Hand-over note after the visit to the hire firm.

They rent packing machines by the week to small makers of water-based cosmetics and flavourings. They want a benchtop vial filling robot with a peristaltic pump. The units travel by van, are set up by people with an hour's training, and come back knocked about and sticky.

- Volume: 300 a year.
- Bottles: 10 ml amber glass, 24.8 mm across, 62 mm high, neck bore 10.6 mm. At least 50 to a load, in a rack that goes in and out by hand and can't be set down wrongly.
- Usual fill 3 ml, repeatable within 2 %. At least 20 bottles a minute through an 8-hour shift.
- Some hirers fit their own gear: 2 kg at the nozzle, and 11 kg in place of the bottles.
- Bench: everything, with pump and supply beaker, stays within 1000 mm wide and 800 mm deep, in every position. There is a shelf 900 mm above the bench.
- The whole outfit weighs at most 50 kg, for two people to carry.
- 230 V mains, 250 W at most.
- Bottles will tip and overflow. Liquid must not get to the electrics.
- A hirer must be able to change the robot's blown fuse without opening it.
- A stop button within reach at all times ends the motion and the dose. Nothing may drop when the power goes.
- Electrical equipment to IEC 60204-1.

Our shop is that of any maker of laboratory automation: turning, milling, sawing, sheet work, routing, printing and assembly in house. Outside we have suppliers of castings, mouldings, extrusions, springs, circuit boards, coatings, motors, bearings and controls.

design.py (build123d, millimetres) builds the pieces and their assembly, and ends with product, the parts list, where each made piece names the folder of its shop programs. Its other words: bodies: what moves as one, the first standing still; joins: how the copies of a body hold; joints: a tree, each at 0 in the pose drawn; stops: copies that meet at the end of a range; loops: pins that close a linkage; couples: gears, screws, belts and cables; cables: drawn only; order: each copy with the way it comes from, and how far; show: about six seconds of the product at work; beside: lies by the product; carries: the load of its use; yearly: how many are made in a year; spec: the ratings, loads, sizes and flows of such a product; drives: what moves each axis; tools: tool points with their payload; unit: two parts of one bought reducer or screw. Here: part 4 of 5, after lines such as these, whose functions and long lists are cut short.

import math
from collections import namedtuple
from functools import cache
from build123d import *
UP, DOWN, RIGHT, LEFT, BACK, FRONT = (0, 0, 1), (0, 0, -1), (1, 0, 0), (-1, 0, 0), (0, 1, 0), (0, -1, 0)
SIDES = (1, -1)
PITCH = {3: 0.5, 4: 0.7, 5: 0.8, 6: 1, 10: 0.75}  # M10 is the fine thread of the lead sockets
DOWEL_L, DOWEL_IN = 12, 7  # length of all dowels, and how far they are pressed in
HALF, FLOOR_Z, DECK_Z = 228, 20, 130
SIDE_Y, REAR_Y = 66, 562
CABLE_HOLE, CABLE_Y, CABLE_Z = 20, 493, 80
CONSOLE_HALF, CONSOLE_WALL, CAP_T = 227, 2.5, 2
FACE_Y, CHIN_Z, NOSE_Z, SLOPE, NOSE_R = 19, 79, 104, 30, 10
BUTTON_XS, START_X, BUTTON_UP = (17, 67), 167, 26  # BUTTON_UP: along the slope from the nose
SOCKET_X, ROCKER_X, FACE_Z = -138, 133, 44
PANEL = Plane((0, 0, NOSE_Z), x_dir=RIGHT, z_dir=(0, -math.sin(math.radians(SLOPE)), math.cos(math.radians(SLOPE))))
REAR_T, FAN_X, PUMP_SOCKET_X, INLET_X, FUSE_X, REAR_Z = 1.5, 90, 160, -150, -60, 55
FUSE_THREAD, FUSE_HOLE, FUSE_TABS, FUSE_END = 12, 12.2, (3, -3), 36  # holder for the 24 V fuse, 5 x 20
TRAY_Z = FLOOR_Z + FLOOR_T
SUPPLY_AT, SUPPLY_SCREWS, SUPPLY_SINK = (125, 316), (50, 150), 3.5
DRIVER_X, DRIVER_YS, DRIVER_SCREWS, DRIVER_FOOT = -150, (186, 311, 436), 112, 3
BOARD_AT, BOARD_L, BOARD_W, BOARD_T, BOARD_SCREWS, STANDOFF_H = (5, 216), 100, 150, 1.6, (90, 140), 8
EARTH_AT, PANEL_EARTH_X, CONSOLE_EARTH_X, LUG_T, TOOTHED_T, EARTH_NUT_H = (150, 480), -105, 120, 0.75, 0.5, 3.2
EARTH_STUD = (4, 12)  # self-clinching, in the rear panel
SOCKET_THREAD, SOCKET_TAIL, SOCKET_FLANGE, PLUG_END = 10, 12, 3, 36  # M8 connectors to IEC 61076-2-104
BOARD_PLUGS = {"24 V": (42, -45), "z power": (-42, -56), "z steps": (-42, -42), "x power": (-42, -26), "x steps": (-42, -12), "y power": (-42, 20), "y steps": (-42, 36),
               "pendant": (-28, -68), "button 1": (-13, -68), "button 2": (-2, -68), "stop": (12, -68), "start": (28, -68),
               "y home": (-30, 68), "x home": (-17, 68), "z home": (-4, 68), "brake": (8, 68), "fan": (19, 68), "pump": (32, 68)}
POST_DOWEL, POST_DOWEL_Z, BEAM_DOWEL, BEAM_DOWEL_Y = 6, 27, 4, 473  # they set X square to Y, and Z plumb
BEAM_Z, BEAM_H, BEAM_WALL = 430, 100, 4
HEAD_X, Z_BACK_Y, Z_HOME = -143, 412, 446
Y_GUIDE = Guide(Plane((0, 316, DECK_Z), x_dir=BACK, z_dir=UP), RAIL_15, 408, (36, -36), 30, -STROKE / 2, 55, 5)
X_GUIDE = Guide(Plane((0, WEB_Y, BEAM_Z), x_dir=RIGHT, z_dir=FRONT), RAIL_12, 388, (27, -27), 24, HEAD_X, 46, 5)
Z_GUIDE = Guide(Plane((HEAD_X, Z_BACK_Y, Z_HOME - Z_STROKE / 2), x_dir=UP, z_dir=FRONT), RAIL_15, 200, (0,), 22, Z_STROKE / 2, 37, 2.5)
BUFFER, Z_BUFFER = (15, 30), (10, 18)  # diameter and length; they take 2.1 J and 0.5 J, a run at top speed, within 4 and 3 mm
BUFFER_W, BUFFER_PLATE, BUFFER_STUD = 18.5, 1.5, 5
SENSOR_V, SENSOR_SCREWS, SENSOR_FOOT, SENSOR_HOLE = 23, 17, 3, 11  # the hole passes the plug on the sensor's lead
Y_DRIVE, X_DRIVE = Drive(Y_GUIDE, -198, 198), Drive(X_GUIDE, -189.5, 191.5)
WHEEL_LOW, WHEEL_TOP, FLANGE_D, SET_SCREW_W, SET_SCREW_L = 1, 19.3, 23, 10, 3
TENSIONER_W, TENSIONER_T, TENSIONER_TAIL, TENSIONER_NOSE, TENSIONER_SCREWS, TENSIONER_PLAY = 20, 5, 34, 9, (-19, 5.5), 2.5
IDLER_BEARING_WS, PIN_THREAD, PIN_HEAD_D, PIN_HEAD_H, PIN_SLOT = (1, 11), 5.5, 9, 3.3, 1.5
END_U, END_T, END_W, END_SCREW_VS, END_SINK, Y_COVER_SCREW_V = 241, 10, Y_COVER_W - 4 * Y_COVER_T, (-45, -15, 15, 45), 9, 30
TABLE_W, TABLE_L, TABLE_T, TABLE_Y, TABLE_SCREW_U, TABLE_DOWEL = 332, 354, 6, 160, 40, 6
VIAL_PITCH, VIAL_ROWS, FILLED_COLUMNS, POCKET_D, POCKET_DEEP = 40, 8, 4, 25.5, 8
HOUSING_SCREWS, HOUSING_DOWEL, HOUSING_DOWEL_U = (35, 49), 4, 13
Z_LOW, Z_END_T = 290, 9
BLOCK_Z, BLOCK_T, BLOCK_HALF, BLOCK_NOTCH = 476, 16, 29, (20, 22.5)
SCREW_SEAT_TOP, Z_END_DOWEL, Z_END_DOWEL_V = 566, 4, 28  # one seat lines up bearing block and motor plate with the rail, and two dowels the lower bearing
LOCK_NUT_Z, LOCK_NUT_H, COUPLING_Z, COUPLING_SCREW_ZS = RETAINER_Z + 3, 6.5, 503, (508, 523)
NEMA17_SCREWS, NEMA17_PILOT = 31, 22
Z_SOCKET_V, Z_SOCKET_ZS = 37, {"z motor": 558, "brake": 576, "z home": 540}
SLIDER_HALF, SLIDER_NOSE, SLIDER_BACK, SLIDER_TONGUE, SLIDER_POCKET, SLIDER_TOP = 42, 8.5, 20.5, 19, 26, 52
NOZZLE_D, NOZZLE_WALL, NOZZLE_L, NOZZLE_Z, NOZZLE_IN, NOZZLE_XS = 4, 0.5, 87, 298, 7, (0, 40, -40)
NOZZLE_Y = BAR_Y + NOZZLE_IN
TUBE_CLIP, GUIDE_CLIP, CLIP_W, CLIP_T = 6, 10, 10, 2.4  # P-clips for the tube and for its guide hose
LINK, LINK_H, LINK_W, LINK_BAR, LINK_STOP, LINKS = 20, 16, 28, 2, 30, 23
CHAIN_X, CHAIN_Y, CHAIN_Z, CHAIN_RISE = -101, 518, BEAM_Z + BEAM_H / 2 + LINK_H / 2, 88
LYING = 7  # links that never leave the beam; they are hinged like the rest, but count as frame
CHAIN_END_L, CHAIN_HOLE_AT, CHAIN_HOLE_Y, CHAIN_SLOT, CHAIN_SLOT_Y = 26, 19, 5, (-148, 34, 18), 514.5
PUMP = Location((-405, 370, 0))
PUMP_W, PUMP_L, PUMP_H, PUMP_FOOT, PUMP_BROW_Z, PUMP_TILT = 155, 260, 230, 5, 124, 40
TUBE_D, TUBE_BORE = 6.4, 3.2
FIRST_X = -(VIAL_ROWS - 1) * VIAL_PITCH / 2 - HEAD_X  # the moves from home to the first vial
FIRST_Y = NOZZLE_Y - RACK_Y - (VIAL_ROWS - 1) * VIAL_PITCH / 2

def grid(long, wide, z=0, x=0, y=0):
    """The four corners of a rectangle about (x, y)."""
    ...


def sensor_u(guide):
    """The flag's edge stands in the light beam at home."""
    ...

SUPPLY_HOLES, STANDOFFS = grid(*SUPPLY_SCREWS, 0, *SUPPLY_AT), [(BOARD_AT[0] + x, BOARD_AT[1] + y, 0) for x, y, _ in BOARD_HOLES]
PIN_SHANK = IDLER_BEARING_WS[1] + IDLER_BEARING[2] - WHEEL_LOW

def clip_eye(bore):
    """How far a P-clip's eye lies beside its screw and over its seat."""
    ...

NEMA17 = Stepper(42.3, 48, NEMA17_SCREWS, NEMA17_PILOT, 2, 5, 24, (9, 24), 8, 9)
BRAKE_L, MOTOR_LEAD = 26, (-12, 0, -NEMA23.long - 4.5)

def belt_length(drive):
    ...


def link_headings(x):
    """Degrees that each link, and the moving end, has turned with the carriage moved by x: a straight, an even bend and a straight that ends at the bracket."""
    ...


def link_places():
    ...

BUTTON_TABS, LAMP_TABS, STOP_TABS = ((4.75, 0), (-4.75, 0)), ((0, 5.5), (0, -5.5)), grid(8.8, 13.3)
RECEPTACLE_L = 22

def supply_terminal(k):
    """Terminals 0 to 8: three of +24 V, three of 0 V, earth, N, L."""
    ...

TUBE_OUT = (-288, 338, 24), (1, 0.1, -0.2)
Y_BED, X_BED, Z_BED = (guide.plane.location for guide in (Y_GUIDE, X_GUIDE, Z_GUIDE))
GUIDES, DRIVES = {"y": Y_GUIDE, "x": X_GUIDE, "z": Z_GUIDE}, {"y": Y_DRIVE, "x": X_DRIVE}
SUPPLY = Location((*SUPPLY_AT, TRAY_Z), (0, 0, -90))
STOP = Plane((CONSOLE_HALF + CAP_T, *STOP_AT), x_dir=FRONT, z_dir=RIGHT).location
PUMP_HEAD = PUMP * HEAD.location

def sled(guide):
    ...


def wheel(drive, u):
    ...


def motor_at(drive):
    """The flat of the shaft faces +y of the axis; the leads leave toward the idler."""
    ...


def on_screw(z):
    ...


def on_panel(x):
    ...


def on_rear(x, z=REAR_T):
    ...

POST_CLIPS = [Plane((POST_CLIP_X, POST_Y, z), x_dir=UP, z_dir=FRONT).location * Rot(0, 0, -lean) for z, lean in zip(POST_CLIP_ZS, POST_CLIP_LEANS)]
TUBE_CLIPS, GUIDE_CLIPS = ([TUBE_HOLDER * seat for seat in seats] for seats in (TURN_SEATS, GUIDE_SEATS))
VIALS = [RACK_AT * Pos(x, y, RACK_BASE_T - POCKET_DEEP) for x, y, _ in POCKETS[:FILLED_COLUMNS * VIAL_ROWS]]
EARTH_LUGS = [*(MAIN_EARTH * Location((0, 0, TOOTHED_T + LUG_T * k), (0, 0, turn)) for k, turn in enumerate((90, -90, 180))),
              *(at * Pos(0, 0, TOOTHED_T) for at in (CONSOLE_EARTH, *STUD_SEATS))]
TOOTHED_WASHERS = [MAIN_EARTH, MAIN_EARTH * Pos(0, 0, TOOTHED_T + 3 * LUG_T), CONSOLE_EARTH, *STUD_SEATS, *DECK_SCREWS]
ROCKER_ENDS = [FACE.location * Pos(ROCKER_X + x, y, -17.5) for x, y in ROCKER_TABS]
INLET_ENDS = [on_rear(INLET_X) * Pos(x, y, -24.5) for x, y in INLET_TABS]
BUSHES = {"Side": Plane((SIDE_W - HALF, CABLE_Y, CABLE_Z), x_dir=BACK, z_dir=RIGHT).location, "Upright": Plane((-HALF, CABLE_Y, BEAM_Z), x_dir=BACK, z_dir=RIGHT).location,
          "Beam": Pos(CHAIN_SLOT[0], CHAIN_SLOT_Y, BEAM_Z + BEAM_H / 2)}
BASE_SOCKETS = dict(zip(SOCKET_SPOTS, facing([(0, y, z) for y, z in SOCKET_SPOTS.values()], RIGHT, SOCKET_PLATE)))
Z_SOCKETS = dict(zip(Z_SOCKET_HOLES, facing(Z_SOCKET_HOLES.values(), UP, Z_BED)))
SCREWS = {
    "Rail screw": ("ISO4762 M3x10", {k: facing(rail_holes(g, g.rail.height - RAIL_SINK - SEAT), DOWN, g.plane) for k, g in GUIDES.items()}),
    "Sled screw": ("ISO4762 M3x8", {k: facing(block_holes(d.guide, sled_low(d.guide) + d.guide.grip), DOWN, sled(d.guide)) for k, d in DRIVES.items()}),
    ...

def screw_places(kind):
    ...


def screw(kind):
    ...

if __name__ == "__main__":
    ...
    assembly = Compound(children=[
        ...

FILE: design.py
        *[at * screw("Rack foot screw") for at in screw_places("Rack foot screw")],  # Rack foot screw
        *[at * screw("Rack top screw") for at in screw_places("Rack top screw")],  # Rack top screw
        *[at * screw("Handle screw") for at in screw_places("Handle screw")],  # Handle screw
        *[at * screw("Deck screw") for at in screw_places("Deck screw")],  # Deck screw
        *[at * screw("Console screw") for at in screw_places("Console screw")],  # Console screw
        *[at * screw("Console cap screw") for at in screw_places("Console cap screw")],  # Console cap screw
        *[at * screw("Bottom screw") for at in screw_places("Bottom screw")],  # Bottom screw
        *[at * screw("Foot screw") for at in screw_places("Foot screw")],  # Foot screw
        *[at * screw("Supply screw") for at in screw_places("Supply screw")],  # Supply screw
        *[at * screw("Driver screw") for at in screw_places("Driver screw")],  # Driver screw
        *[at * screw("Board screw") for at in screw_places("Board screw")],  # Board screw
        *[at * screw("Socket plate screw") for at in screw_places("Socket plate screw")],  # Socket plate screw
        *[at * screw("Earth screw") for at in screw_places("Earth screw")],  # Earth screw
        *[at * screw("Console earth screw") for at in screw_places("Console earth screw")],  # Console earth screw
        *[at * screw("Rear panel screw") for at in screw_places("Rear panel screw")],  # Rear panel screw
        *[at * screw("Seal screw") for at in screw_places("Seal screw")],  # Seal screw
        *[at * screw("Upright screw") for at in screw_places("Upright screw")],  # Upright screw
        *[at * screw("Beam screw") for at in screw_places("Beam screw")],  # Beam screw
        *[at * screw("Upright cap screw") for at in screw_places("Upright cap screw")],  # Upright cap screw
        *[at * screw("Beam cover screw") for at in screw_places("Beam cover screw")],  # Beam cover screw
        *[at * screw("Hatch screw") for at in screw_places("Hatch screw")],  # Hatch screw
        *[at * screw("Chain screw") for at in screw_places("Chain screw")],  # Chain screw
        *[at * screw("Chain end screw") for at in screw_places("Chain end screw")],  # Chain end screw
        *[at * screw("Housing screw") for at in screw_places("Housing screw")],  # Housing screw
        *[at * screw("Bearing block screw") for at in screw_places("Bearing block screw")],  # Bearing block screw
        *[at * screw("Motor plate screw") for at in screw_places("Motor plate screw")],  # Motor plate screw
        *[at * screw("Retainer screw") for at in screw_places("Retainer screw")],  # Retainer screw
        *[at * screw("Z motor screw") for at in screw_places("Z motor screw")],  # Z motor screw
        *[at * screw("Z end screw") for at in screw_places("Z end screw")],  # Z end screw
        *[at * screw("Z cover screw") for at in screw_places("Z cover screw")],  # Z cover screw
        *[at * screw("Bracket screw") for at in screw_places("Bracket screw")],  # Bracket screw
        *[at * screw("Clip screw") for at in screw_places("Clip screw")],  # Clip screw
        *[at * screw("Tube holder screw") for at in screw_places("Tube holder screw")],  # Tube holder screw
        *[at * screw("Coupling screw") for at in screw_places("Coupling screw")],  # Coupling screw
        *[at * screw("Ball nut screw") for at in screw_places("Ball nut screw")],  # Ball nut screw
        *[at * screw("Tool plate screw") for at in screw_places("Tool plate screw")],  # Tool plate screw
        *[at * screw("Nozzle plate screw") for at in screw_places("Nozzle plate screw")],  # Nozzle plate screw
        *[at * screw("Guide bar screw") for at in screw_places("Guide bar screw")],  # Guide bar screw
        *[at * screw("Clamp bar screw") for at in screw_places("Clamp bar screw")],  # Clamp bar screw
        *[at * screw("Nozzle screw") for at in screw_places("Nozzle screw")],  # Nozzle screw
    ])


# ---------------------------------------------------------------- product

def made(material, finish, *names, **more):
    return {name: {"folder": name.lower().replace(" ", "_"), "material": material, "finish": finish, **more} for name in names}


def unit(bought, *parts):
    """The parts of one bought unit: (name, material, finish, grams) and, if it has any, its threads."""
    return {name: {"bought": bought, "material": material, "finish": finish, "grams": grams, **({"threads": threads[0]} if threads else {})}
            for name, material, finish, grams, *threads in parts}


def thread(d, start, end, male=False, pitch=None):
    return {"male": male, "d": d, "pitch": pitch or PITCH.get(d, 1), "from": list(start), "to": list(end)}


def threads_along_z(d, points, start, end):
    return [thread(d, (x, y, start), (x, y, end)) for x, y, _ in points]


def rail_unit(axis, guide, kilonewtons, grams_per_mm, block_grams):
    rail = guide.rail
    return unit(f"profile rail and carriage miniature {rail.width}, standard, {guide.length} long, {kilonewtons} kN",
                (f"{axis} rail", "bearing steel", "ground steel", round(grams_per_mm * guide.length)),
                (f"{axis} rail block", "bearing steel", "ground steel", block_grams, threads_along_z(3, grid(rail.along, rail.across), rail.top, rail.top - rail.deep)))


def lead_connector(name, poles):
    mate = (0, 0, SOCKET_FLANGE), (0, 0, SOCKET_FLANGE - 6.5)
    return {**unit(f"circular connector M8 A, {poles} pins, panel socket with M10 x 0.75 neck, 4 A",
                   (f"{name} socket", "brass, nickel plated", "nickel", 6.3, [thread(SOCKET_THREAD, (0, 0, 0), (0, 0, -SOCKET_TAIL), True), thread(8, *mate)])),
            **unit(f"circular cable plug M8 A, {poles} pins, straight, moulded, 4 A", (f"{name} lead plug", "brass, nickel plated, and TPU", "black plastic", 6, [thread(8, *mate, True)]))}


def copies(name, *numbers):
    """Names of the copies with these numbers; a range counts as its numbers."""
    return [f"{name}-{k}" for n in numbers for k in (n if isinstance(n, range) else [n])]


def every(name, count):
    return copies(name, range(1, count + 1))


def nth(k, *names):
    return [f"{name}-{k}" for name in names]


def screws_of(kind, where=None):
    """Names and places of one kind of screw, in one unit or in all."""
    listed = [(key, at) for key, places in SCREWS[kind][1].items() for at in places]
    return [(f"{kind}-{k + 1}", at) for k, (key, at) in enumerate(listed) if where in (None, key)]


def screwed(where, *kinds):
    return [name for kind in kinds for name, _ in screws_of(kind, where)]


def listed(vector):
    return [round(c, 4) + 0 for c in Vector(vector)]


def put(names, way=None, travel=None, **more):
    names = [names] if isinstance(names, str) else list(names)
    return {"put": names, **({"from": listed(way), "travel": travel} if way else {}), **more}


def drive_in(kind, where=None, travel=60, only=None):
    """One step for each direction from which screws of this kind go in."""
    ways = {}
    for name, at in screws_of(kind, where):
        ways.setdefault(tuple(listed(at.z_axis.direction)), []).append(name)
    return [put(names, way, travel) for way, names in ways.items() if only in (None, way)]


def group(name, *steps):
    return {"group": name, "steps": list(steps)}


def guide_steps(key, k):
    guide, axis = GUIDES[key], key.upper()
    out, along, lanes = guide.plane.z_dir, guide.plane.x_dir, len(guide.lanes)
    blocks = every(f"{axis} rail block", 2 * lanes)
    # The master rail is tightened against its reference flank; a second rail's screws stay slack until the sled is on
    return [put(every(f"{axis} rail", lanes), out, 60), *drive_in("Rail screw", key), put(blocks[::2], -along, 260), put(blocks[1::2], -along, 260),
            put(f"Home sensor-{k}", out, 60), *drive_in("Sensor screw", key)]


def belt_steps(key, k, sled_name, dowels):
    out, along, aside = GUIDES[key].plane.z_dir, GUIDES[key].plane.x_dir, GUIDES[key].plane.y_dir
    rings = [nth(n, "Idler bearing inner ring", "Idler bearing outer ring") for n in (2 * k - 1, 2 * k)]
    return [put(nth(k, "Motor caps", "Motor stator", "Motor shaft", "Motor plug"), -out, 120), *drive_in("Motor screw", key, 90),
            put(f"Pulley-{k}", out, 30), *drive_in("Pulley screw", key, 6),
            group(f"{key} idler", put(f"Idler-{k}"), put(rings[0], -out, 20), put(f"Idler spacer-{k}", out, 30), put(rings[1], out, 20)),
            group(f"{key} tensioner", put(f"Tensioner-{k}"), put(f"@{key} idler", out, 30), put(f"Idler pin-{k}", out, 40)),
            # The belt is clamped on the bench, with the sled on its back and the loop slack
            group(f"{key} sled", put(sled_name), put(dowels, out, 20), put(f"{key.upper()} belt-1", in_place="wound"),
                  put(f"Belt jaw-{k}", path=[listed(-1.3 * aside), listed(-30 * out)]), *drive_in("Push screw", key, 100), *drive_in("Jaw screw", key),
                  put(f"Home flag-{k}", -along, 30), *drive_in("Flag screw", key)),
            # The slack loop is hung over idler and pulley as the sled goes on
            put(f"@{key} tensioner", out, 60), put(f"@{key} sled", out, 60), *drive_in("Sled screw", key),
            # The sled is run from end to end and draws the second rail parallel, whose screws are tightened one by one beside it.
            # The bracket finds its place on the shaft, and is screwed down while the belt is still slack
            group(f"{key} bracket", put(f"Pulley bracket-{k}"), put(nth(k, "Pulley bearing inner ring", "Pulley bearing outer ring"), -out, 30)),
            put(f"@{key} bracket", out, 40), *drive_in("Pulley bracket screw", key), *drive_in("Tensioner screw", key)]


def chain_bends(x):
    headings = [0, *link_headings(x)]
    return {k: headings[k] - headings[k - 1] for k in BENDING_LINKS}


def move(seconds, **joints):
    return {"move": joints, "seconds": seconds}


def traverse(start, end, seconds):
    """From one (x, y) to another, in steps so short that the chain can roll on with the carriage."""
    count = math.ceil(abs(end[0] - start[0]) / 5)
    spots = [[a + (b - a) * k / count for a, b in zip(start, end)] for k in range(1, count + 1)]
    return [{"move": {"x": round(x, 3), "y": round(y, 3), **{f"link {k}": round(bend - chain_bends(0)[k], 3) for k, bend in chain_bends(x).items()}},
             "seconds": round(seconds / count, 3), "steady": True} for x, y in spots]


def dose(count):
    """Dip 8 mm into the vial's neck, give three turns of the pump, about 2.7 ml, and lift clear."""
    return [move(0.35, z=70), move(0.5, pump=-1080 * count), move(0.2, z=40)]


def hinge(name, on, at, **more):
    return {"name": name, "type": "hinge", "on": on, "moves": name, "at": listed(at.position), "axis": listed(at.z_axis.direction), **more}


def slide(name, on, moves, way, span):
    return {"name": name, "type": "slide", "on": on, "moves": moves, "at": listed((sled(GUIDES[name]) * Pos(0, 0, 8)).position), "axis": list(way), "range": span}


BENDING_LINKS = range(LYING + 1, LINKS + 1)
Y_RANGE, X_RANGE = ([s * (wall - BUFFER[1] - guide.half) - guide.pose for s in (-1, 1)] for guide, wall in ((Y_GUIDE, END_U - END_T / 2), (X_GUIDE, HALF)))
Z_RANGE = [Z_HOME + SLIDER_NOSE + Z_BUFFER[1] - BLOCK_Z, Z_HOME - Z_GUIDE.half - Z_BUFFER[1] - Z_LOW]
BUTTON = "stainless push button M19 x 1, momentary, 5 A"
PUMP_PARTS = (("Pump case", "ABS", "#e6e2cf plastic", 1450), ("Pump face plate", "aluminium", "#b9bbbd paint", 260), ("Pump bezel", "PC", "#14181f plastic", 70),
              ("Pump screen", "glass", "#b9c8ee plastic", 9), ("Pump key", "PC", "#3b424c plastic", 1), ("Pump foot", "rubber", "black rubber", 4),
              ("Pump board", "FR4", "green plastic", 330), ("Pump supply", "aluminium", "aluminium", 1200), ("Pump motor caps", "die-cast aluminium", "aluminium", 110),
              ("Pump motor stator", "laminated steel", "black paint", 980), ("Pump motor shaft", "stainless steel 303", "ground steel", 10), ("Pump head", "PPS", "black plastic", 220),
              ("Pump bed", "PPS", "black plastic", 170), ("Pump lever", "PPS", "black plastic", 4), ("Pump rotor", "stainless steel 304", "stainless steel", 160),
              ("Pump head screw", "stainless steel 304", "stainless steel", 8))
PUMP_COPIES = [n for name, *_ in PUMP_PARTS for n in every(name, {"Pump key": 4, "Pump foot": 4, "Pump head screw": 2}.get(name, 1))]
RACK_COPIES = ["Rack base-1", "Rack top-1", *every("Rack pillar", 4), *every("Rack handle", 2), *screwed("y", "Rack foot screw", "Rack top screw", "Handle screw")]
BASE_SOCKET_COPIES, BASE_PLUG_COPIES = ([*every(f"Motor {name}", 2), *every(f"Signal {name}", 3)] for name in ("socket", "lead plug"))
Z_SOCKET_COPIES, Z_PLUG_COPIES = ([f"Motor {name}-3", *copies(f"Signal {name}", 4, 5)] for name in ("socket", "lead plug"))
HOLDER_CLIP_COPIES = [*every("Tube clip", len(TUBE_CLIPS)), *copies("Hose clip", 3, 4)]
BRIGHT_SCREWS = ("Y cover screw", "Table screw", "Rack foot screw", "Rack top screw", "Handle screw", "Bottom screw", "Earth screw", "Rear panel screw", "Upright cap screw",
                 "Console earth screw", "Deck screw", "Seal screw", "Hatch screw", "Z end screw", "Clip screw", "Tube holder screw", "Nozzle screw")

PIECES = {
    **made("aluminium 6063-T6", "aluminium", "Right side", "Left side", "Console", "Right upright", "Left upright", "Beam", "Beam cover", "Z housing", "Z cover"),
    **made("aluminium 6061-T6", "aluminium", "Deck", "Bottom plate", "Upright cap", "Belt jaw", "Saddle", "Carriage", "End block", "Table", "Rack pillar", "Z end plate", "Z slider",
           "Bearing block", "Retainer", "Motor plate", "Tool plate", "Nozzle plate", "Guide bar", "Clamp bar"),
    **made("aluminium 6061-T6", "aluminium", "Tensioner", threads=[thread(5, (0, 0, WHEEL_LOW), (0, 0, -TENSIONER_T))]),
    **made("aluminium 5052-H32", "aluminium", "Y cover", "Motor hatch", "Chain bracket"),
    **made("aluminium 5052-H32", "dark grey paint", "Console cap", "Stop cap"),
    **made("galvanised steel DX51D", "zinc steel", "Rear panel"),
    **made("stainless steel 304", "stainless steel", "Home flag", "Rack handle"),
    **made("alloy steel 42CrMo4", "blackened steel", "Idler pin", threads=[thread(5, (0, 0, -PIN_SHANK), (0, 0, -PIN_SHANK - PIN_THREAD), True)]),
    **made("stainless steel 316", "stainless steel", "Nozzle"),
    **made("acrylic", "clear", "Rack base", "Rack top"),
    **made("acetal (POM)", "black plastic", "Knob", "Rack stop"),
    **made("aluminium 5052-H32", "aluminium", "Socket plate"),
    **made("FR4", "green plastic", "Controller board"),
    **made("aluminium 6061-T6", "aluminium", "Pulley bracket", "Tube holder"),

    **{kind: {"bought": code, "finish": "stainless steel" if kind in BRIGHT_SCREWS else "blackened steel"} for kind, (code, _) in SCREWS.items()},
    **{f"{name} dowel": {"bought": f"ISO2338 {d}x{DOWEL_L}"}
       for name, d in (("Table", TABLE_DOWEL), ("Housing", HOUSING_DOWEL), ("Upright", POST_DOWEL), ("Beam", BEAM_DOWEL), ("Z end", Z_END_DOWEL))},
    "Fan screw": {"bought": "TAPPING 4.8x9.5"}, "Earth nut": {"bought": "ISO4032 M4"}, "Earth stud": {"bought": "STUD M{}x{}".format(*EARTH_STUD)},
    **{f"{name} bearing {ring} ring": {"bought": code} for name, code in (("Idler", "BEARING 685"), ("Pulley", "BEARING 688"), ("Loose", "BEARING 626")) for ring in ("inner", "outer")},
    **unit("angular contact ball bearing 708, 8 x 22 x 7, sealed", ("Fixed bearing inner ring", "bearing steel", "ground steel", 3), ("Fixed bearing outer ring", "bearing steel", "ground steel", 9)),
    **rail_unit("Y", Y_GUIDE, 4.61, 1.06, 59), **rail_unit("X", X_GUIDE, 2.84, 0.65, 34), **rail_unit("Z", Z_GUIDE, 4.61, 1.06, 59),
    **unit("NEMA stepper motor 23, 56 x 56, shaft 8 with a flat, 35 long, 1.2 N m, 2.8 A, with keyed plug", ("Motor caps", "die-cast aluminium", "aluminium", 106),
           ("Motor stator", "laminated steel", "black paint", 585), ("Motor shaft", "stainless steel 303", "ground steel", 15), ("Motor plug", "pa66", "white plastic", 3)),

    **unit("NEMA stepper motor 17, 42 x 48, D shaft 5, 0.55 N m, 2 A, with 0.3 N m spring brake, 24 V 4 W",
           ("Z motor caps", "die-cast aluminium", "aluminium", 70, threads_along_z(3, grid(NEMA17_SCREWS, NEMA17_SCREWS), 0, -4.5)),
           ("Z motor stator", "laminated steel", "black paint", 295), ("Z motor shaft", "stainless steel 303", "ground steel", 5), ("Z motor brake", "mild steel", "blackened steel", 170)),
    **unit("timing pulley HTD 3M, 20 teeth, 15 wide, bore 8, without hub",
           ("Pulley", "aluminium", "aluminium", 10, [thread(4, (0, 4, SET_SCREW_W), (0, 8, SET_SCREW_W)), thread(4, (4, 0, SET_SCREW_W), (8, 0, SET_SCREW_W))])),
    **unit("rotary shaft seal 8 x 22 x 7, type A, nbr, stainless spring", ("Shaft seal", "rubber NBR", "black rubber", 5.1)),
    **unit("idler pulley HTD 3M, 20 teeth, 15 wide, for two 685 bearings", ("Idler", "aluminium", "aluminium", 8)),
    **unit(f"timing belt HTD {belt_length(Y_DRIVE)}-3M-15", ("Y belt", "rubber, glass cord", "black rubber", 32)),
    **unit(f"timing belt HTD {belt_length(X_DRIVE)}-3M-15", ("X belt", "rubber, glass cord", "black rubber", 31)),
    **unit("ball screw and nut 12 x 10, thread 187 long, ends machined",
           ("Ball screw", "bearing steel", "bright steel", 180, [thread(8, (0, 0, LOCK_NUT_Z - 2), (0, 0, COUPLING_Z - 0.5), True)]), ("Ball nut", "bearing steel", "grey steel", 137)),
    **unit("beam coupling 19 x 25, bores 5 and 6, relieved under the beams",
           ("Coupling", "aluminium", "aluminium", 16, [thread(4, (0, 3, z - COUPLING_Z), (0, 9.5, z - COUPLING_Z)) for z in COUPLING_SCREW_ZS])),
    **unit("steel spacer 6.8 x 5.1 x 5", ("Idler spacer", "mild steel", "bright steel", 0.6)),
    **unit("steel spacer 12 x 8.1 x 3", ("Screw spacer", "mild steel", "bright steel", 1.4)),
    **unit("bearing lock nut M8 x 1, 16 x 6.5, with brass-tipped set screw", ("Lock nut", "steel C45", "blackened steel", 7, [thread(8, (0, 0, 0), (0, 0, LOCK_NUT_H))])),
    **unit("aluminium spacer 7 x 4.2 x 3", ("Bar spacer", "aluminium", "aluminium", 0.2)),
    **unit("polyurethane buffer 15 x 30, 90 Shore A, stud M4 x 5", ("Buffer", "TPU", "black rubber", 6),
           ("Buffer stud", "mild steel", "zinc steel", 2.6, [thread(4, (0, 0, 0), (0, 0, -BUFFER_STUD), True)])),
    **unit("polyurethane buffer 10 x 18, 90 Shore A, stud M4 x 5", ("Z buffer", "TPU", "black rubber", 1.6),
           ("Z buffer stud", "mild steel", "zinc steel", 1.4, [thread(4, (0, 0, 0), (0, 0, -BUFFER_STUD), True)])),
    **unit("slotted optical sensor, 5 mm gap, NPN, 5 to 24 V, with lead", ("Home sensor", "PBT", "black plastic", 4)),
    **unit("drag chain 12 x 20 inside, pitch 20, R38, with end pieces", ("Chain fixed end", "PA6", "#14161c plastic", 4), ("Chain link", "PA6", "#14161c plastic", 4),
           ("Chain moving end", "PA6", "#14161c plastic", 4)),
    **unit("T-slot nut for profile, slot 6, M6, drop-in with ball, steel", ("Slot nut", "mild steel", "zinc steel", 6.1, [thread(6, (0, 0, 0.9), (0, 0, -5))])),
    **unit("hole plug 12 mm, flat head 15.5, panel 0.8 to 3.2", ("Hole plug", "pa66", "#c4c7ca plastic", 0.64)),
    **unit("rubber foot 38 x 20, screw hole M6, 36 kg", ("Foot", "rubber", "black rubber", 23)),
    **unit("nylon P-clip 6 mm, 10 wide, M4, natural", ("Tube clip", "pa6", "white plastic", 0.7)),
    **unit("nylon P-clip 10 mm, 10 wide, M4, natural", ("Hose clip", "pa6", "white plastic", 0.9)),
    **unit("brass standoff M3 x 8, male and female",
           ("Standoff", "brass", "brass", 1.8, [thread(3, (0, 0, 0), (0, 0, -6), True), thread(3, (0, 0, STANDOFF_H), (0, 0, 2))])),
    **unit("D-sub jack screw M3 x 5", ("Socket jack screw", "brass", "nickel", 0.8, [thread(3, (0, 0, 0), (0, 0, -5), True)])),
    **unit("ring terminal M4 for 1.5 mm2, insulated", ("Earth terminal", "copper, tinned", "tin", 0.6)),
    **unit("ribbed safety washer M6, 6.4 x 10 x 0.7", ("Safety washer", "spring steel", "blackened steel", 0.25)),
    **unit("toothed lock washer M4, DIN 6797 A", ("Toothed washer", "spring steel", "zinc steel", 0.12)),
    **unit("nylon snap bushing for a 20 mm hole, 33 long", ("Side bushing", "pa66", "black plastic", 2.6)),
    **unit("nylon snap bushing for a 20 mm hole, 5 mm wall", ("Upright bushing", "pa66", "black plastic", 0.8)),
    **unit("nylon snap bushing, oval, 34 x 18, 4 mm wall", ("Beam bushing", "pa66", "black plastic", 1.1)),
    **unit("self-adhesive EPDM foam tape 3 x 1.5, closed cell", ("Deck seal", "foam", "black rubber", 1.2)),
    **unit("slit cable grommet for an 11 mm hole and a 3 mm lead", ("Sensor grommet", "rubber EPDM", "black rubber", 1.4)),
    **unit("latching spring clip receptacle 6.3 x 0.8, fully insulated, 15 A", ("Tab receptacle", "brass, tinned, in a nylon sleeve", "#2a62c9 plastic", 1.2)),
    **lead_connector("Motor", 4), **lead_connector("Signal", 3),
    **unit(BUTTON, ("Button body", "stainless steel 304", "stainless steel", 21.6, [thread(19, (0, 0, 0), (0, 0, -16), True)]), ("Button", "stainless steel 304", "stainless steel", 3.6),
           ("Button nut", "nickel brass", "nickel", 4.2, [thread(19, (0, 0, -CONSOLE_WALL), (0, 0, -CONSOLE_WALL - 3))])),
    **unit(BUTTON + ", green 24 V ring lamp", ("Start button body", "stainless steel 304", "stainless steel", 21.6, [thread(19, (0, 0, 0), (0, 0, -16), True)]),
           ("Start button", "stainless steel 304", "stainless steel", 2), ("Start button lamp", "pc", "#35f08c plastic", 0.3),
           ("Start button nut", "nickel brass", "nickel", 4.2, [thread(19, (0, 0, -CONSOLE_WALL), (0, 0, -CONSOLE_WALL - 3))])),
    **unit("mushroom stop button M16 x 1, head 28, latching, 2 NC, 3 A", ("Stop button body", "pa6", "black plastic", 5, [thread(16, (0, 0, -9.5), (0, 0, -0.5), True)]),
           ("Stop button head", "pa6", "#a81528 plastic", 6), ("Stop button nut", "pa6", "grey plastic", 1.5, [thread(16, (0, 0, 0), (0, 0, 4))]), ("Stop button contacts", "pa6", "grey plastic", 5)),
    **unit("mains rocker switch 31 x 25, red, lit, 2 poles, 16 A 230 V", ("Mains switch housing", "pa66", "black plastic", 11.2), ("Mains switch rocker", "pc", "red plastic", 3.8)),
    **unit("D-sub socket, 9 poles, solder cups", ("Pendant socket shell", "mild steel", "nickel", 4), ("Pendant socket insert", "PBT", "#1f6fb0 plastic", 3)),
    **unit("IEC appliance inlet C14, 10 A, with fuse, snap-in, 1.5 mm panel", ("Mains inlet", "pa6", "black plastic", 17)),
    **unit("panel fuse holder 5 x 20, M12 x 1, 10 A, with slow 8 A fuse", ("Fuse holder", "pbt", "black plastic", 6, [thread(FUSE_THREAD, (0, 0, 0), (0, 0, -10), True)]),
           ("Fuse holder nut", "pbt", "black plastic", 0.3, [thread(FUSE_THREAD, (0, 0, 0), (0, 0, -3))])),
    **unit("GX16 panel socket, 4 pins, 5 A", ("Pump socket", "zinc alloy, nickel plated", "nickel", 12, [thread(16, (0, 0, 0), (0, 0, 11.5), True)]),
           ("Pump socket nut", "brass, nickel plated", "nickel", 1.4, [thread(16, (0, 0, 0), (0, 0, 2))])),
    **unit("GX16 cable plug, 4 poles, 5 A", ("Pump plug", "zinc alloy, nickel plated", "nickel", 16, [thread(16, (0, 0, 5), (0, 0, 11.5))])),
    **unit("axial fan 60 x 60 x 25, 24 V 2 W, 38 m3/h", ("Fan frame", "pbt, glass-filled", "black plastic", 38), ("Fan rotor", "pbt, glass-filled", "dark grey plastic", 26)),
    **unit("enclosed power supply 24 V 200 W, 8.8 A, 215 x 115 x 30", ("Power supply", "aluminium", "aluminium", 660, threads_along_z(4, grid(*reversed(SUPPLY_SCREWS)), 0, 4))),
    **unit("microstep driver 20 to 50 V, 4.2 A peak, 118 x 76 x 34", ("Stepper driver", "aluminium", "black paint", 215), ("Driver plug", "pa66", "green plastic", 8)),
    **unit("peristaltic dosing pump with stepper motor, 1 to 600 rpm, 230 V 50 W, 4.3 inch touch screen", *PUMP_PARTS),
    "Silicone tube": {"bought": "silicone tube 3.2 x 6.4", "material": "silicone", "finish": "#e9e9e4 rubber", "grams": 22, "tube": TUBE_D},
    "Vial": {"bought": "amber glass bottle 10 ml, DIN 18 neck", "material": "glass", "finish": "#3a1f05 plastic", "grams": 22, "prop": True},
    "Beaker": {"bought": "glass beaker 95 x 155", "material": "glass", "finish": "clear", "grams": 250, "prop": True},
}

BODIES = {
    "frame": [],
    "table": ["Saddle-1", "Table-1", "Rack stop-1", "Belt jaw-1", "Home flag-1", *every("Y rail block", 4), *every("Table dowel", 2), *every("Knob", 2), *RACK_COPIES, *every("Vial", len(VIALS)),
              *screwed("y", "Sled screw", "Jaw screw", "Push screw", "Flag screw", "Table screw", "Knob screw", "Rack stop screw")],
    "carriage": [*nth(1, "Carriage", "Z housing", "Z cover", "Z rail", "Bearing block", "Retainer", "Motor plate", "Z motor caps", "Z motor stator", "Z motor brake",
                      "Loose bearing outer ring", "Chain bracket", "Chain moving end"), "Belt jaw-2", "Home flag-2", "Home sensor-3", *every("X rail block", 4),
                 *Z_SOCKET_COPIES, *Z_PLUG_COPIES, *every("Z end dowel", 2),
                 *every("Housing dowel", 2), *every("Z end plate", 2), *every("Fixed bearing outer ring", 2), *every("Z buffer", 2), *every("Z buffer stud", 2),
                 *screwed("x", "Sled screw", "Jaw screw", "Push screw", "Flag screw", "Housing screw", "Bearing block screw", "Motor plate screw", "Retainer screw", "Z motor screw", "Z end screw",
                          "Z cover screw", "Bracket screw", "Chain end screw"), *screwed("z", "Rail screw", "Sensor screw")],
    "head": [*nth(1, "Z slider", "Ball nut", "Tool plate", "Nozzle plate", "Guide bar", "Clamp bar", "Nozzle", "Tube holder"), "Home flag-3", *every("Z rail block", 2), *every("Bar spacer", 2),
             *HOLDER_CLIP_COPIES,
             *screwed("z", "Slider screw", "Flag screw", "Ball nut screw", "Tool plate screw", "Nozzle plate screw", "Guide bar screw", "Clamp bar screw", "Nozzle screw",
                      "Tube holder screw", "Clip screw")],
    "z screw": [*nth(1, "Ball screw", "Z motor shaft", "Coupling", "Screw spacer", "Lock nut", "Loose bearing inner ring"), *every("Fixed bearing inner ring", 2), *screwed(None, "Coupling screw")],
    **{f"{key} pulley": [*nth(k, "Pulley", "Motor shaft", "Pulley bearing inner ring"), *screwed(key, "Pulley screw")] for k, key in enumerate(DRIVES, 1)},
    **{f"{key} idler": [f"Idler-{k}", *copies("Idler bearing outer ring", 2 * k - 1, 2 * k)] for k, key in enumerate(DRIVES, 1)},
    "pump": nth(1, "Pump rotor", "Pump motor shaft"),
    **{f"link {k}": [f"Chain link-{k}"] for k in BENDING_LINKS},
}

PANEL_OUT = PANEL.z_dir
# Base, bridge and Z unit are each wired on the bench, and only plugs join them. The base's own leads go on before the tray and the rear panel are pushed home:
# their service loops let the tray stand 200 off and the panel 150. For service the panel comes off first, then the bridge's five plugs, then the tray.
ORDER = [
    group("deck", put("Deck-1"), *guide_steps("y", 1), put("Sensor grommet-1", DOWN, 20), put("Shaft seal-1", DOWN, 20), *belt_steps("y", 1, "Saddle-1", every("Table dowel", 2)),
          *[group(f"end {k}", put(f"End block-{k}"), put(nth(k, "Buffer stud", "Buffer"), way, 10)) for k, way in ((1, BACK), (2, FRONT))],
          put("@end 1", UP, 40), put("@end 2", UP, 40), *drive_in("End block screw"), *drive_in("Jack screw", "y"), put("Y cover-1", UP, 40), *drive_in("Y cover screw"),
          put("Deck seal-1", in_place="wound")),
    group("right side", put("Right side-1"), put(copies("Upright dowel", 1, 2), RIGHT, 20)), group("left side", put("Left side-1"), put(copies("Upright dowel", 3, 4), LEFT, 20)),
    put("@deck"), put("@right side", RIGHT, 40), put("@left side", LEFT, 40),
    put(copies("Toothed washer", range(6, len(TOOTHED_WASHERS) + 1)), DOWN, 120), *drive_in("Deck screw", travel=120), put("Side bushing-1", RIGHT, 50),
    group("console", put("Console-1"),
          *[put(nth(k, "Button body", "Button"), PANEL_OUT, 60) for k in (1, 2)], put(nth(1, "Start button body", "Start button", "Start button lamp"), PANEL_OUT, 60),
          put([*every("Button nut", 2), "Start button nut-1"], -PANEL_OUT, 100),
          put(nth(1, "Mains switch housing", "Mains switch rocker"), FRONT, 60),
          put(every("Tab receptacle", 4), BACK, 60), put(nth(1, "Pendant socket shell", "Pendant socket insert"), FRONT, 40), put(every("Socket jack screw", 2), FRONT, 40),
          group("stop cap", put("Stop cap-1"), put(nth(1, "Stop button body", "Stop button head"), RIGHT, 40), put("Stop button nut-1", LEFT, 40), put("Stop button contacts-1", LEFT, 40)),
          put("@stop cap", RIGHT, 60), put("Console cap-1", LEFT, 20), *drive_in("Console cap screw")),
    put("@console", FRONT, 60), *drive_in("Console screw", travel=120),
    put("Toothed washer-3", DOWN, 120), put("Earth terminal-4", DOWN, 120), *drive_in("Console earth screw", travel=120),
    group("tray", put("Bottom plate-1"), put("Power supply-1", UP, 40), *drive_in("Supply screw"),
          *[put([f"Stepper driver-{k}", *copies("Driver plug", 2 * k - 1, 2 * k)], UP, 50) for k in (1, 2, 3)], *drive_in("Driver screw"),
          put(every("Standoff", len(STANDOFFS)), UP, 50), put("Controller board-1", UP, 50), *drive_in("Board screw"),
          group("sockets", put("Socket plate-1"), put(BASE_SOCKET_COPIES, LEFT, 30)), put("@sockets", UP, 50), *drive_in("Socket plate screw", travel=90),
          *[put(name, UP, 90) for name in ("Toothed washer-1", *every("Earth terminal", 3), "Toothed washer-2")], *drive_in("Earth screw", travel=90),
          put(every("Foot", 4), DOWN, 30), *drive_in("Foot screw")),
    put("@tray", DOWN, 100), *drive_in("Bottom screw"),
    *[put(copies("Slot nut", 2 * k + 1, 2 * k + 2, 2 * k + 7, 2 * k + 8), BACK, 140) for k in range(3)],
    put("Right upright-1", RIGHT, 40), put(every("Safety washer", 6), RIGHT, 40), *drive_in("Upright screw", only=RIGHT), put(nth(4, "Buffer stud", "Buffer"), LEFT, 10),
    group("beam", put("Beam-1"), *guide_steps("x", 2), *belt_steps("x", 2, "Carriage-1", every("Housing dowel", 2)), put("Beam bushing-1", UP, 20),
          put(copies("Beam dowel", 1, 2), RIGHT, 20), put(copies("Beam dowel", 3, 4), LEFT, 20)),  # the five leads are laid in it now, and hang from its open left end
    put("@beam", path=[[-40, 0, 0], [0, 0, 130]]), *drive_in("Beam screw", only=RIGHT),
    group("left upright", put("Left upright-1"), put("Upright bushing-1", RIGHT, 20), put(nth(3, "Buffer stud", "Buffer"), RIGHT, 10)),
    # Their plugs go down the upright, whose cell is open at both ends, and through the side's bushing; then the upright is pushed onto its dowels
    put("@left upright", LEFT, 40), put(copies("Safety washer", range(7, 13)), LEFT, 40),
    *drive_in("Upright screw", only=LEFT), *drive_in("Beam screw", only=LEFT), *drive_in("Jack screw", "x"),
    *[put(name, path=[[-10, 0, 0], [0, 110, 0]]) for name in BASE_PLUG_COPIES],  # through the open rear
    group("rear", put("Rear panel-1"), put("Mains inlet-1", BACK, 50), put(copies("Tab receptacle", 5, 6, 7), FRONT, 30), put("Pump socket-1", FRONT, 30), put("Pump socket nut-1", BACK, 30),
          put(nth(1, "Fan frame", "Fan rotor"), FRONT, 30), put(every("Fan screw", 4), BACK, 30),
          put("Fuse holder-1", BACK, 50), put("Fuse holder nut-1", FRONT, 50), put("Earth stud-1", BACK, 30),
          *[put(name, FRONT, 30) for k in (1, 2) for name in (f"Toothed washer-{k + 3}", f"Earth terminal-{k + 4}", f"Earth nut-{k}")]),
    put("@rear", BACK, 60), *drive_in("Rear panel screw"), *drive_in("Seal screw"), put("Motor hatch-1", BACK, 20), *drive_in("Hatch screw"),
    put(every("Hole plug", 4), RIGHT, 30), put(copies("Hole plug", range(5, 10)), LEFT, 30), put(every("Upright cap", 2), UP, 20), *drive_in("Upright cap screw"),
    put("Beam cover-1", FRONT, 40), *drive_in("Beam cover screw"), put(every("Hose clip", 2), FRONT, 20), *drive_in("Clip screw", "bridge"),
    put("Chain fixed end-1", UP, 30), *drive_in("Chain screw"),
    group("z unit", put("Z housing-1"), *guide_steps("z", 3), put(every("Z end dowel", 2), DOWN, 20), put(Z_SOCKET_COPIES, BACK, 30),
          group("z sled", put("Z slider-1"), put("Home flag-3", DOWN, 30), *drive_in("Flag screw", "z")), put("@z sled", FRONT, 60), *drive_in("Slider screw", travel=80),
          put(nth(1, "Ball screw", "Ball nut"), DOWN, 260),
          group("z block", put("Bearing block-1"), put(nth(1, "Z buffer stud", "Z buffer"), DOWN, 10)), put("@z block", path=[[0, 0, 60], [0, -70, 0]]),
          *[put(nth(k, "Fixed bearing inner ring", "Fixed bearing outer ring"), UP, 150) for k in (1, 2)], *drive_in("Bearing block screw"),
          put("Retainer-1", UP, 150), *drive_in("Retainer screw", travel=150), put("Screw spacer-1", UP, 150), put("Lock nut-1", UP, 150),
          # With the slide at the top, the clamped 708 pair centres the nut; only now are its screws tightened, through the housing's open foot
          *drive_in("Ball nut screw", travel=180), put("Coupling-1", UP, 150),
          group("z motor", put("Motor plate-1"), put(nth(1, "Z motor caps", "Z motor stator", "Z motor shaft", "Z motor brake"), UP, 40), *drive_in("Z motor screw")),
          put("@z motor", path=[[0, 0, 20], [0, -70, 0]]), *drive_in("Motor plate screw"), *drive_in("Coupling screw"),
          group("z foot", put("Z end plate-1"), put(nth(1, "Loose bearing inner ring", "Loose bearing outer ring"), UP, 20), put(nth(2, "Z buffer stud", "Z buffer"), UP, 10)),
          put("@z foot", DOWN, 30), put("Z end plate-2", UP, 30), *drive_in("Z end screw")),
    put("@z unit", FRONT, 60), *drive_in("Housing screw", travel=90), put("Z cover-1", FRONT, 40), *drive_in("Z cover screw"),
    group("bracket", put("Chain bracket-1"), put("Chain moving end-1", DOWN, 20), *drive_in("Chain end screw")),
    put("@bracket", UP, 80), *drive_in("Bracket screw"),
    *[put(name, in_place="opened") for name in every("Chain link", LINKS)],  # the chain comes as one length, and its end links spring over the end pieces' pins
    put(Z_PLUG_COPIES, BACK, 20),  # each has been drawn through the chain as it lay straight
    put("Tool plate-1", FRONT, 30), *drive_in("Tool plate screw"),
    put("Tube holder-1", FRONT, 30), *drive_in("Tube holder screw", travel=100), put(HOLDER_CLIP_COPIES, FRONT, 20), *drive_in("Clip screw", "z"),
    group("nozzle", put("Nozzle plate-1"), put("Guide bar-1", FRONT, 30), *drive_in("Guide bar screw"), put(every("Bar spacer", 2), DOWN, 20), put("Clamp bar-1", DOWN, 20),
          *drive_in("Clamp bar screw", travel=170)),
    put("@nozzle", FRONT, 40), *drive_in("Nozzle plate screw"), put("Nozzle-1", DOWN, 100), *drive_in("Nozzle screw"),
    group("table", put("Table-1"), put("Rack stop-1", UP, 30), *drive_in("Rack stop screw"), put(every("Knob", 2), UP, 30), *drive_in("Knob screw")),
    put("@table", UP, 40), *drive_in("Table screw"),
    group("rack", put("Rack base-1"), put(every("Rack pillar", 4), UP, 30), *drive_in("Rack foot screw"), put("Rack top-1", UP, 30), *drive_in("Rack top screw"),
          put("Rack handle-1", RIGHT, 30), put("Rack handle-2", LEFT, 30), *drive_in("Handle screw"), put(every("Vial", len(VIALS)), UP, 60)),
    put("@rack", path=[[0, 0, 30], [0, -360, 0]]),
    put(PUMP_COPIES, LEFT, 300), put("Beaker-1", UP, 200), put("Silicone tube-1", in_place="threaded"), put("Pump plug-1", BACK, 30),
]


def laid_along(body, r, *corners):
    """Points and directions of a lead that runs straight from corner to corner and bends round each with radius r."""
    corners = [Vector(c) for c in corners]
    ways = [(b - a).normalized() for a, b in zip(corners, corners[1:])]
    spots = [(corners[0], ways[0])]
    for corner, before, after in zip(corners[1:], ways, ways[1:]):
        reach = r * math.tan(math.radians(before.get_angle(after)) / 2)
        spots += [(corner - before * reach, before), (corner + after * reach, after)] if reach > 0.05 else []
    return [[body, listed(spot), listed(way)] for spot, way in (*spots, (corners[-1], ways[-1]))]


def lead(d, finish, *corners, then=()):
    return {"d": d, "finish": finish, "through": laid_along("frame", 3.2 * d, *corners) + list(then)}


def spot(frame, *point):
    return (frame * Pos(point)).position


def from_board(plug, high, aside=0):
    """A lead's first corners: its plug on the board, and straight above it."""
    x, y = (a + b + c for a, b, c in zip(BOARD_AT, BOARD_PLUGS[plug], (aside, 0)))
    return (x, y, TRAY_Z + STANDOFF_H + BOARD_T + 7), (x, y, high)


def looped(plug, high, long, aside=0):
    """The same with a service loop: from its plug the lead runs back over the board, and comes forward again at that height."""
    start, (x, y, low) = from_board(plug, LOOP_Z, aside)
    return start, (x, y, low), (x, y + long, low), (x, y + long, high), (x, y, high)


def folded(plug, high, wide, aside=0):
    """The same for a lead to the rear panel: its service loop lies flat behind the board, in three runs."""
    start, (x, y, _) = from_board(plug, high, aside)
    return start, (x, y, high), *((x - k * wide, y, high) for k, y in zip((0, 1, 1, 2), (FOLD_YS[1], FOLD_YS[1], FOLD_YS[0], FOLD_YS[0])))


def at_lug(k, out=18):
    """The end of an earth terminal, and a corner behind it."""
    return tuple(spot(EARTH_LUGS[k], 17 + far, 0, 2.15) for far in (0, out))


def at_fuse(k, out):
    """A corner behind one of the fuse holder's tabs, and the tab."""
    return tuple(spot(on_rear(FUSE_X), FUSE_TABS[k], 0, -FUSE_END - deep) for deep in (out, 0))


def at_driver(key, along, out):
    """A corner in front of a driver's terminals, and the terminal."""
    x, y = DRIVER_X + 47.5, DRIVER_YS["zxy".index(key)] + along
    return (x + out, y, TRAY_Z + 22), (x, y, TRAY_Z + 22)


def to_panel(x, y, deep):
    """A corner under a button's tab, and the tab."""
    return spot(on_panel(x), 0, y, -deep - 14), spot(on_panel(x), 0, y, -deep)


def at_supply(k, high=70):
    end = spot(SUPPLY, *supply_terminal(k))
    return Vector(end.X, end.Y, high), end


def at_tab(receptacle, out=12):
    """The end of a receptacle, and a corner behind it."""
    return tuple(spot(receptacle, 0, 0, -RECEPTACLE_L - deep) for deep in (0, out))


def at_rocker(k):
    return at_tab(ROCKER_ENDS[k])


def at_cups(socket, out):
    """A corner behind a lead socket, and its solder cups."""
    return tuple(spot(socket, 0, 0, -SOCKET_TAIL - 3 - deep) for deep in (out, 0))


def at_plug(socket, out=12):
    """The end of the plug in a lead socket, and a corner behind it."""
    return tuple(spot(socket, 0, 0, PLUG_END + far) for far in (0, out))


def up_the_post(key, dy, dz, x):
    """From its plug in the base through the left side member, up the upright's middle cell and into the beam; dy, dz: its place in the holes."""
    return *at_plug(BASE_SOCKETS[key]), (-180, CABLE_Y + dy, CABLE_Z + dz), (x, CABLE_Y + dy, CABLE_Z + dz), (x, CABLE_Y + dy, BEAM_Z - dz)


def z_lead(d, finish, key, post, lane):
    """From plug to plug between base and Z unit, in its own lane of the drag chain."""
    y, rise, last, end = CHAIN_Y + lane, CHAIN_SLOT[0] + 3, up_the_post(key, *post)[-1], at_plug(Z_SOCKETS[key])[0]
    links = [[f"link {k}", listed(spot(link_places()[k - 1], LINK / 2, lane, 0)), listed(link_places()[k - 1].x_axis.direction)] for k in BENDING_LINKS]
    head = laid_along("carriage", 3.1 * d, (HEAD_X, y, CHAIN_Z + CHAIN_RISE), (HEAD_X - 12, y, CHAIN_Z + CHAIN_RISE), (end.X, y, end.Z), end)
    return lead(d, finish, *up_the_post(key, *post), (-205, *last[1:]), (-175, y - 2.5, last[2]), (rise, y - 2.5, last[2]), (rise, y - 2.5, CHAIN_Z),
                (CHAIN_X + (LYING - 0.5) * LINK, y, CHAIN_Z), then=links + head)


def through_clip(body, clip, bore, way):
    """Where a tube or hose enters a clip and where it leaves it, as it runs up or down."""
    along = clip.x_axis.direction * math.copysign(1, clip.x_axis.direction.Z * way[2])
    return [(body, spot(clip, 0, *clip_eye(bore)) + along * s * (CLIP_W / 2 + 1), along) for s in (-1, 1)]


def hose(d, *spots):
    return {"d": d, "finish": "#e9e9e4 rubber", "through": [[body, listed(point), listed(Vector(way).normalized())] for body, point, way in spots]}


def in_z_unit(d, finish, key, out, *corners):
    """From its socket in the Z housing's back to a motor, brake or sensor."""
    return {"d": d, "finish": finish, "through": laid_along("carriage", 3.1 * d, *reversed(at_cups(Z_SOCKETS[key], out)), *corners)}


# Supply rails and leads, all but the silicone tube:
#   230 V, 1.1 A: inlet with slow 3.15 A fuse -> two-pole rocker -> power supply, in 1.5 mm2, with latching, fully insulated receptacles on all tabs and one wire in each.
#   Earth: a short wire from the inlet to the rear panel's stud, which moves with it. From there ring to ring to the bottom plate's screw, and on to the supply and to the screw that bonds console and deck.
#     Each has a toothed washer on bare metal. So have the deck's ten screws, which bond the side members. The bridge carries 24 V only.
#     The earth leads have the longest service loops: as panel or tray is drawn off, live and neutral come taut first.
#   24 V, 8.8 A: power supply -> slow 8 A fuse in the rear panel -> controller board, in 1.5 mm2. This fuse and the inlet's are changed from outside; the board has none to change.
#   24 V drives, 5 A: through relay K1 -> three microstep drivers (4.2 A peak each), in 0.75 mm2. A 10 ohm resistor charges them before K1 closes.
#   24 V controls, 0.5 A (1.1 A resettable fuse): fan, start lamp, 5 V converter, and the stop button's two contacts.
#   5 V, 0.5 A: converter on the board -> controller, three home sensors, the drivers' step and enable inputs, the panel's three buttons and the pendant socket.
#   Stop, first contact: drops K1, the drivers' precharge and the Z brake (0.17 A).
#   Stop, second contact: drops K2 and K3. K3 disables all three drivers and opens the pump's run enable, which ends a dose under way.
#     The controller reads this contact and the drivers' supply apart, and won't start again if K1 has stuck.
#   Y and X motors (2.8 A) and Z motor (2 A): each from its driver in 4 x 0.5 mm2.
#   Bridge: X motor, X sensor, Z motor, brake and Z sensor each have a keyed M8 plug (4 A) on the socket plate, behind the rear panel, and rise in the left upright.
#     The three Z leads go on through the drag chain to plugs in the Z housing's back. X and Y motors have plugs of their own.
#   Pump: it has its own mains cord. The rear socket carries two dry contacts to its control port: K2 starts a dose, and it runs only while K3 is closed.
GREY, BLACK, RED = "grey rubber", "black rubber", "red rubber"
Z_SENSOR = spot(Z_BED, sensor_u(Z_GUIDE), SENSOR_V, 1.7)
Y_SENSOR, X_SENSOR = (spot(g.plane.location, sensor_u(g), SENSOR_V, 1.5) for g in (Y_GUIDE, X_GUIDE))
Y_MOTOR, X_MOTOR = (spot(motor_at(d), *MOTOR_LEAD) for d in DRIVES.values())
LOOP_Z, FOLD_YS = 60, (335, 440)
# From the upright to the head the tube runs in a guide hose of natural polyurethane, 10 x 7, with two clips at each end. Its free bow of 600 takes the strokes of X and Z:
# it stands by itself, never sinks under the beam's top, and bends no tighter than R75
BOW = [*(place for clip in POST_CLIPS for place in through_clip("frame", clip, GUIDE_CLIP, UP)), ("frame", (-261, 436, 557), (-0.1, 0.3, 1)),
       ("carriage", (-275, 468, 701), (0.1, 0, 1)), ("carriage", (-210, 411, 805), (1, -1, 0)), ("head", (-138, 334, 715), (0.15, -0.2, -1)),
       *(place for clip in reversed(GUIDE_CLIPS) for place in through_clip("head", clip, GUIDE_CLIP, DOWN))]
CABLES = [
    lead(2.6, "brown rubber", *at_tab(INLET_ENDS[0], 110), (175, 407, 78), (175, 485, 78), (193, 485, 84), (190, 120, 90), *reversed(at_rocker(3))),
    lead(2.6, "blue rubber", *at_tab(INLET_ENDS[1], 110), (155, 407, 94), (155, 485, 94), (184, 485, 94), (183, 120, 78), *reversed(at_rocker(2))),
    lead(2.6, "brown rubber", *at_rocker(1), (151, 150, 88), (151, 255, 88), (151, 255, 66), *at_supply(8, 66)),
    lead(2.6, "blue rubber", *at_rocker(0), (142, 150, 80), (142, 255, 80), (142, 255, 60), *at_supply(7, 60)),
    lead(2.6, "green rubber", *at_tab(INLET_ENDS[2]), (125, 505, 110), (105, 535, 110), *reversed(at_lug(4))),
    lead(2.6, "green rubber", *at_lug(5, 20), (50, 520, 38), (50, 440, 38), (80, 440, 38), (80, 520, 32), *reversed(at_lug(0, 28))),
    lead(2.6, "green rubber", *at_lug(1), (150, 435, 68), (132, 380, 74), *at_supply(6, 74)),
    lead(2.6, "green rubber", *at_lug(2), (105, 470, 104), (102, 250, 104), (102, 250, 86), (111, 305, 86), (CONSOLE_EARTH_X, 305, 104), (CONSOLE_EARTH_X, 150, 104), *reversed(at_lug(3))),
    lead(2.6, RED, *reversed(at_supply(1)), (85, 465, 70), (85, 465, 90), (85, 365, 90), (66, 365, 84), *at_fuse(1, 40)),
    lead(2.6, RED, *from_board("24 V", 70), (47, 470, 70), (47, 470, 92), (47, 370, 92), (57, 370, 76), *at_fuse(0, 40)),
    lead(2.6, BLACK, *((x, y - 5, z) for x, y, z in from_board("24 V", 76)), *at_supply(4, 76)),
    *[lead(4, BLACK, *from_board(f"{key} power", high), *at_driver(key, -32, 24)) for key, high in (("z", 76), ("x", 70), ("y", 76))],
    *[lead(4, GREY, *from_board(f"{key} steps", high), *at_driver(key, 22, 24)) for key, high in (("z", 82), ("x", 78), ("y", 88))],
    lead(4, GREY, *looped("pendant", 90, 45), (SOCKET_X, 70, FACE_Z), (SOCKET_X, FACE_Y + 8, FACE_Z)),
    *[lead(1.6, finish, *looped(plug, high + 4 * k, 75, 2.5 * (k - (len(tabs) - 1) / 2)), *to_panel(x + tab[0], tab[1], deep))
      for plug, x, tabs, high, deep, finish in (("button 1", BUTTON_XS[0], BUTTON_TABS, 74, 37, GREY), ("button 2", BUTTON_XS[1], BUTTON_TABS, 76, 37, GREY),
                                                ("start", START_X, BUTTON_TABS + LAMP_TABS, 72, 37, GREY))
      for k, tab in enumerate(tabs)],
    *[lead(1.6, "yellow rubber", *looped("stop", 88 + 4 * k, 75, 2.5 * (k - 1.5)), spot(STOP, x, y, -42), spot(STOP, x, y, -34))
      for k, (x, y, _) in enumerate(STOP_TABS[::2] + STOP_TABS[1::2])],
    lead(3, GREY, *looped("y home", 106, 47), (Y_SENSOR.X, Y_SENSOR.Y, 106), Y_SENSOR),
    *[lead(1.4, finish, *folded("fan", z, 14, 1.25 * s), (-FAN_X + 45, 490, z), (-FAN_X + 45, REAR_Y - 2, z), (-FAN_X + 30, REAR_Y - 2, z)) for s, z, finish in zip(SIDES, (59, 61), (BLACK, RED))],
    lead(3, GREY, *folded("pump", 108, 24), (-PUMP_SOCKET_X, 510, 108), spot(on_rear(PUMP_SOCKET_X, 0), 0, 0, -30), spot(on_rear(PUMP_SOCKET_X, 0), 0, 0, -12)),
    lead(5, GREY, spot(on_rear(PUMP_SOCKET_X, 0), 0, 0, 38), spot(on_rear(PUMP_SOCKET_X, 0), 0, 0, 70), (-230, 690, 3), (-390, 690, 3), spot(PUMP, -25, PUMP_L + 40, 40), spot(PUMP, -25, PUMP_L - 4, 40)),
    lead(5, BLACK, *reversed(at_driver("y", -17, 45)), (-57, 345, 40), (0, 345, 40), (0, 465, Y_MOTOR.Z), Y_MOTOR),
    lead(5, BLACK, *reversed(at_driver("x", -17, 40)), (-70, 380, 96), *at_cups(BASE_SOCKETS["x motor"], 20)),
    lead(5, BLACK, *reversed(at_driver("z", -17, 46)), (-62, 260, 106), *at_cups(BASE_SOCKETS["z motor"], 27)),
    *[lead(3, finish, *from_board(key, high), (from_board(key, high)[0][0], FOLD_YS[0], high), *at_cups(BASE_SOCKETS[key], out)) for key, finish, high, out in (("x home", GREY, 100, 11), ("brake", BLACK, 94, 16), ("z home", GREY, 88, 21))],
    lead(5, BLACK, *up_the_post("x motor", -2, -3, -249), (60, CABLE_Y - 2, BEAM_Z + 3), (120, X_MOTOR.Y, X_MOTOR.Z), X_MOTOR),
    lead(3, GREY, *up_the_post("x home", -4, 3.5, -243), (-186, CABLE_Y - 4, BEAM_Z - 3.5), (-186, 500, X_SENSOR.Z), (X_SENSOR.X, 500, X_SENSOR.Z), X_SENSOR),
    z_lead(5, BLACK, "z motor", (3.3, -3, -249), 3.5), z_lead(3, BLACK, "brake", (0, 3.5, -243), -1.5), z_lead(3, GREY, "z home", (4, 3.5, -243), -5.3),
    in_z_unit(5, BLACK, "z motor", 29, spot(on_screw(Z_SOCKET_ZS["z motor"]), NEMA17.side / 2, 0, 0)),
    in_z_unit(3, BLACK, "brake", 8, (HEAD_X - 34, 376, 602), (HEAD_X - 20, 376, 602)),
    in_z_unit(3, GREY, "z home", 14, (HEAD_X - 39.5, Z_SENSOR.Y, 470), (HEAD_X - 39.5, Z_SENSOR.Y, Z_SENSOR.Z), Z_SENSOR),
    hose(TUBE_D, ("frame", *TUBE_OUT), ("frame", (-246, 346, 75), (0, 0.2, 1)), *BOW,
         # Two spare turns, 260 and 320 long, each between two clips: with Z right down they hang 190 over the vials
         *through_clip("head", TUBE_CLIPS[0], TUBE_CLIP, DOWN), ("head", (-108, 329, 538), (1, 0, -0.4)), ("head", (-58, 334, 541), (1, 0.15, 0.8)), ("head", (-42, 336, 589), (-0.3, 0, 1)),
         ("head", (-79, 332, 621), (-1, -0.1, 0)),
         *through_clip("head", TUBE_CLIPS[1], TUBE_CLIP, DOWN), ("head", (-104, 323, 550), (0.7, -0.3, -1)), ("head", (-74, 321, 531), RIGHT), ("head", (-37, 324, 566), UP),
         ("head", (-67, 319, 618), (-1, -0.15, 0.6)), ("head", (-128, 317, 630), (-1, 0.05, -0.2)),
         # From the last clip 250 of it reach the nozzle, and nothing moves between the two
         *through_clip("head", TUBE_CLIPS[2], TUBE_CLIP, DOWN), ("head", (-184, 323, 537), (-0.75, -0.3, -1)), ("head", (-211, 301, 478), (0.1, -0.3, -1)), ("head", (-174, 299, 426), (1, 0.15, -0.7)),
         ("head", (HEAD_X, NOZZLE_Y, NOZZLE_Z + NOZZLE_L), DOWN), ("head", (HEAD_X, NOZZLE_Y, NOZZLE_Z + NOZZLE_L - 3 * NOZZLE_D), DOWN)),  # stretched over the nozzle
    hose(GUIDE_CLIP, *BOW),
]

TOUR = [(0, 0), *((FIRST_X + column * VIAL_PITCH, FIRST_Y + row * VIAL_PITCH) for column, row in ((0, 0), (1, 0), (2, 0), (3, VIAL_ROWS - 1))), (0, 0)]
product = {
    "name": "Benchtop vial filling robot with peristaltic pump",
    "yearly": 300,
    "pieces": PIECES,
    "bodies": BODIES,

    "joins": [*[[name, "Saddle-1", "press"] for name in every("Table dowel", 2)], *[[name, "Carriage-1", "press"] for name in every("Housing dowel", 2)],
              *[[f"Upright dowel-{k}", "Right side-1" if k < 3 else "Left side-1", "press"] for k in (1, 2, 3, 4)],
              *[[name, "Beam-1", "press"] for name in every("Beam dowel", 4)], *[[name, "Z housing-1", "press"] for name in every("Z end dowel", 2)],
              ["Deck seal-1", "Deck-1", "glue"], ["Sensor grommet-1", "Deck-1", "press"],
              *[[f"Tab receptacle-{k}", "Mains switch housing-1" if k < 5 else "Mains inlet-1", "clamp"] for k in range(1, 8)],
              ["Loose bearing outer ring-1", "Z end plate-1", "press"], ["Shaft seal-1", "Deck-1", "press"],
              *[[*nth(k, "Pulley bearing outer ring", "Pulley bracket"), "press"] for k in (1, 2)],
              *[[f"Idler bearing outer ring-{k}", f"Idler-{(k + 1) // 2}", "press"] for k in (1, 2, 3, 4)],
              *[[f"Hole plug-{k}", "Right upright-1" if k < 5 else "Left upright-1", "snap"] for k in range(1, 10)],
              *[[f"{name} bushing-1", f"{wall}-1", "snap"] for name, wall in zip(BUSHES, ("Left side", "Left upright", "Beam"))],
              ["Mains switch housing-1", "Console-1", "snap"], ["Mains inlet-1", "Rear panel-1", "snap"], ["Earth stud-1", "Rear panel-1", "press"],
              ["Rack base-1", "Table-1", "rests"], *[[name, "Rack base-1", "rests"] for name in every("Vial", len(VIALS))]],
    "joints": [slide("y", "frame", "table", BACK, Y_RANGE), slide("x", "frame", "carriage", RIGHT, X_RANGE), slide("z", "carriage", "head", DOWN, Z_RANGE),
               *[hinge(f"{key} pulley", "frame", wheel(d, d.motor)) for key, d in DRIVES.items()],
               *[hinge(f"{key} idler", "frame", wheel(d, d.idler) * Pos(0, 0, 8)) for key, d in DRIVES.items()],
               hinge("z screw", "carriage", on_screw(BLOCK_Z + BLOCK_T / 2)), hinge("pump", "frame", PUMP_HEAD),
               *[hinge(f"link {k}", f"link {k - 1}" if k > LYING + 1 else "frame", link_places()[k - 1] * Rot(90, 0, 0), limp=True,
                       range=[round(-bend, 2), round(LINK_STOP - bend, 2) + 0.01]) for k, bend in chain_bends(0).items()]],
    "loops": [{"between": [f"link {LINKS}", "carriage"], "at": listed(link_places()[-1].position), "axis": list(BACK)}],
    "stops": [{"joint": joint, "at": at, "between": [name, buffer]}
              for joint, span, name, ends in (("y", Y_RANGE, "Saddle-1", copies("Buffer", 1, 2)), ("x", X_RANGE, "Carriage-1", copies("Buffer", 3, 4)),
                                              ("z", Z_RANGE, "Z slider-1", every("Z buffer", 2))) for at, buffer in zip(span, ends)],
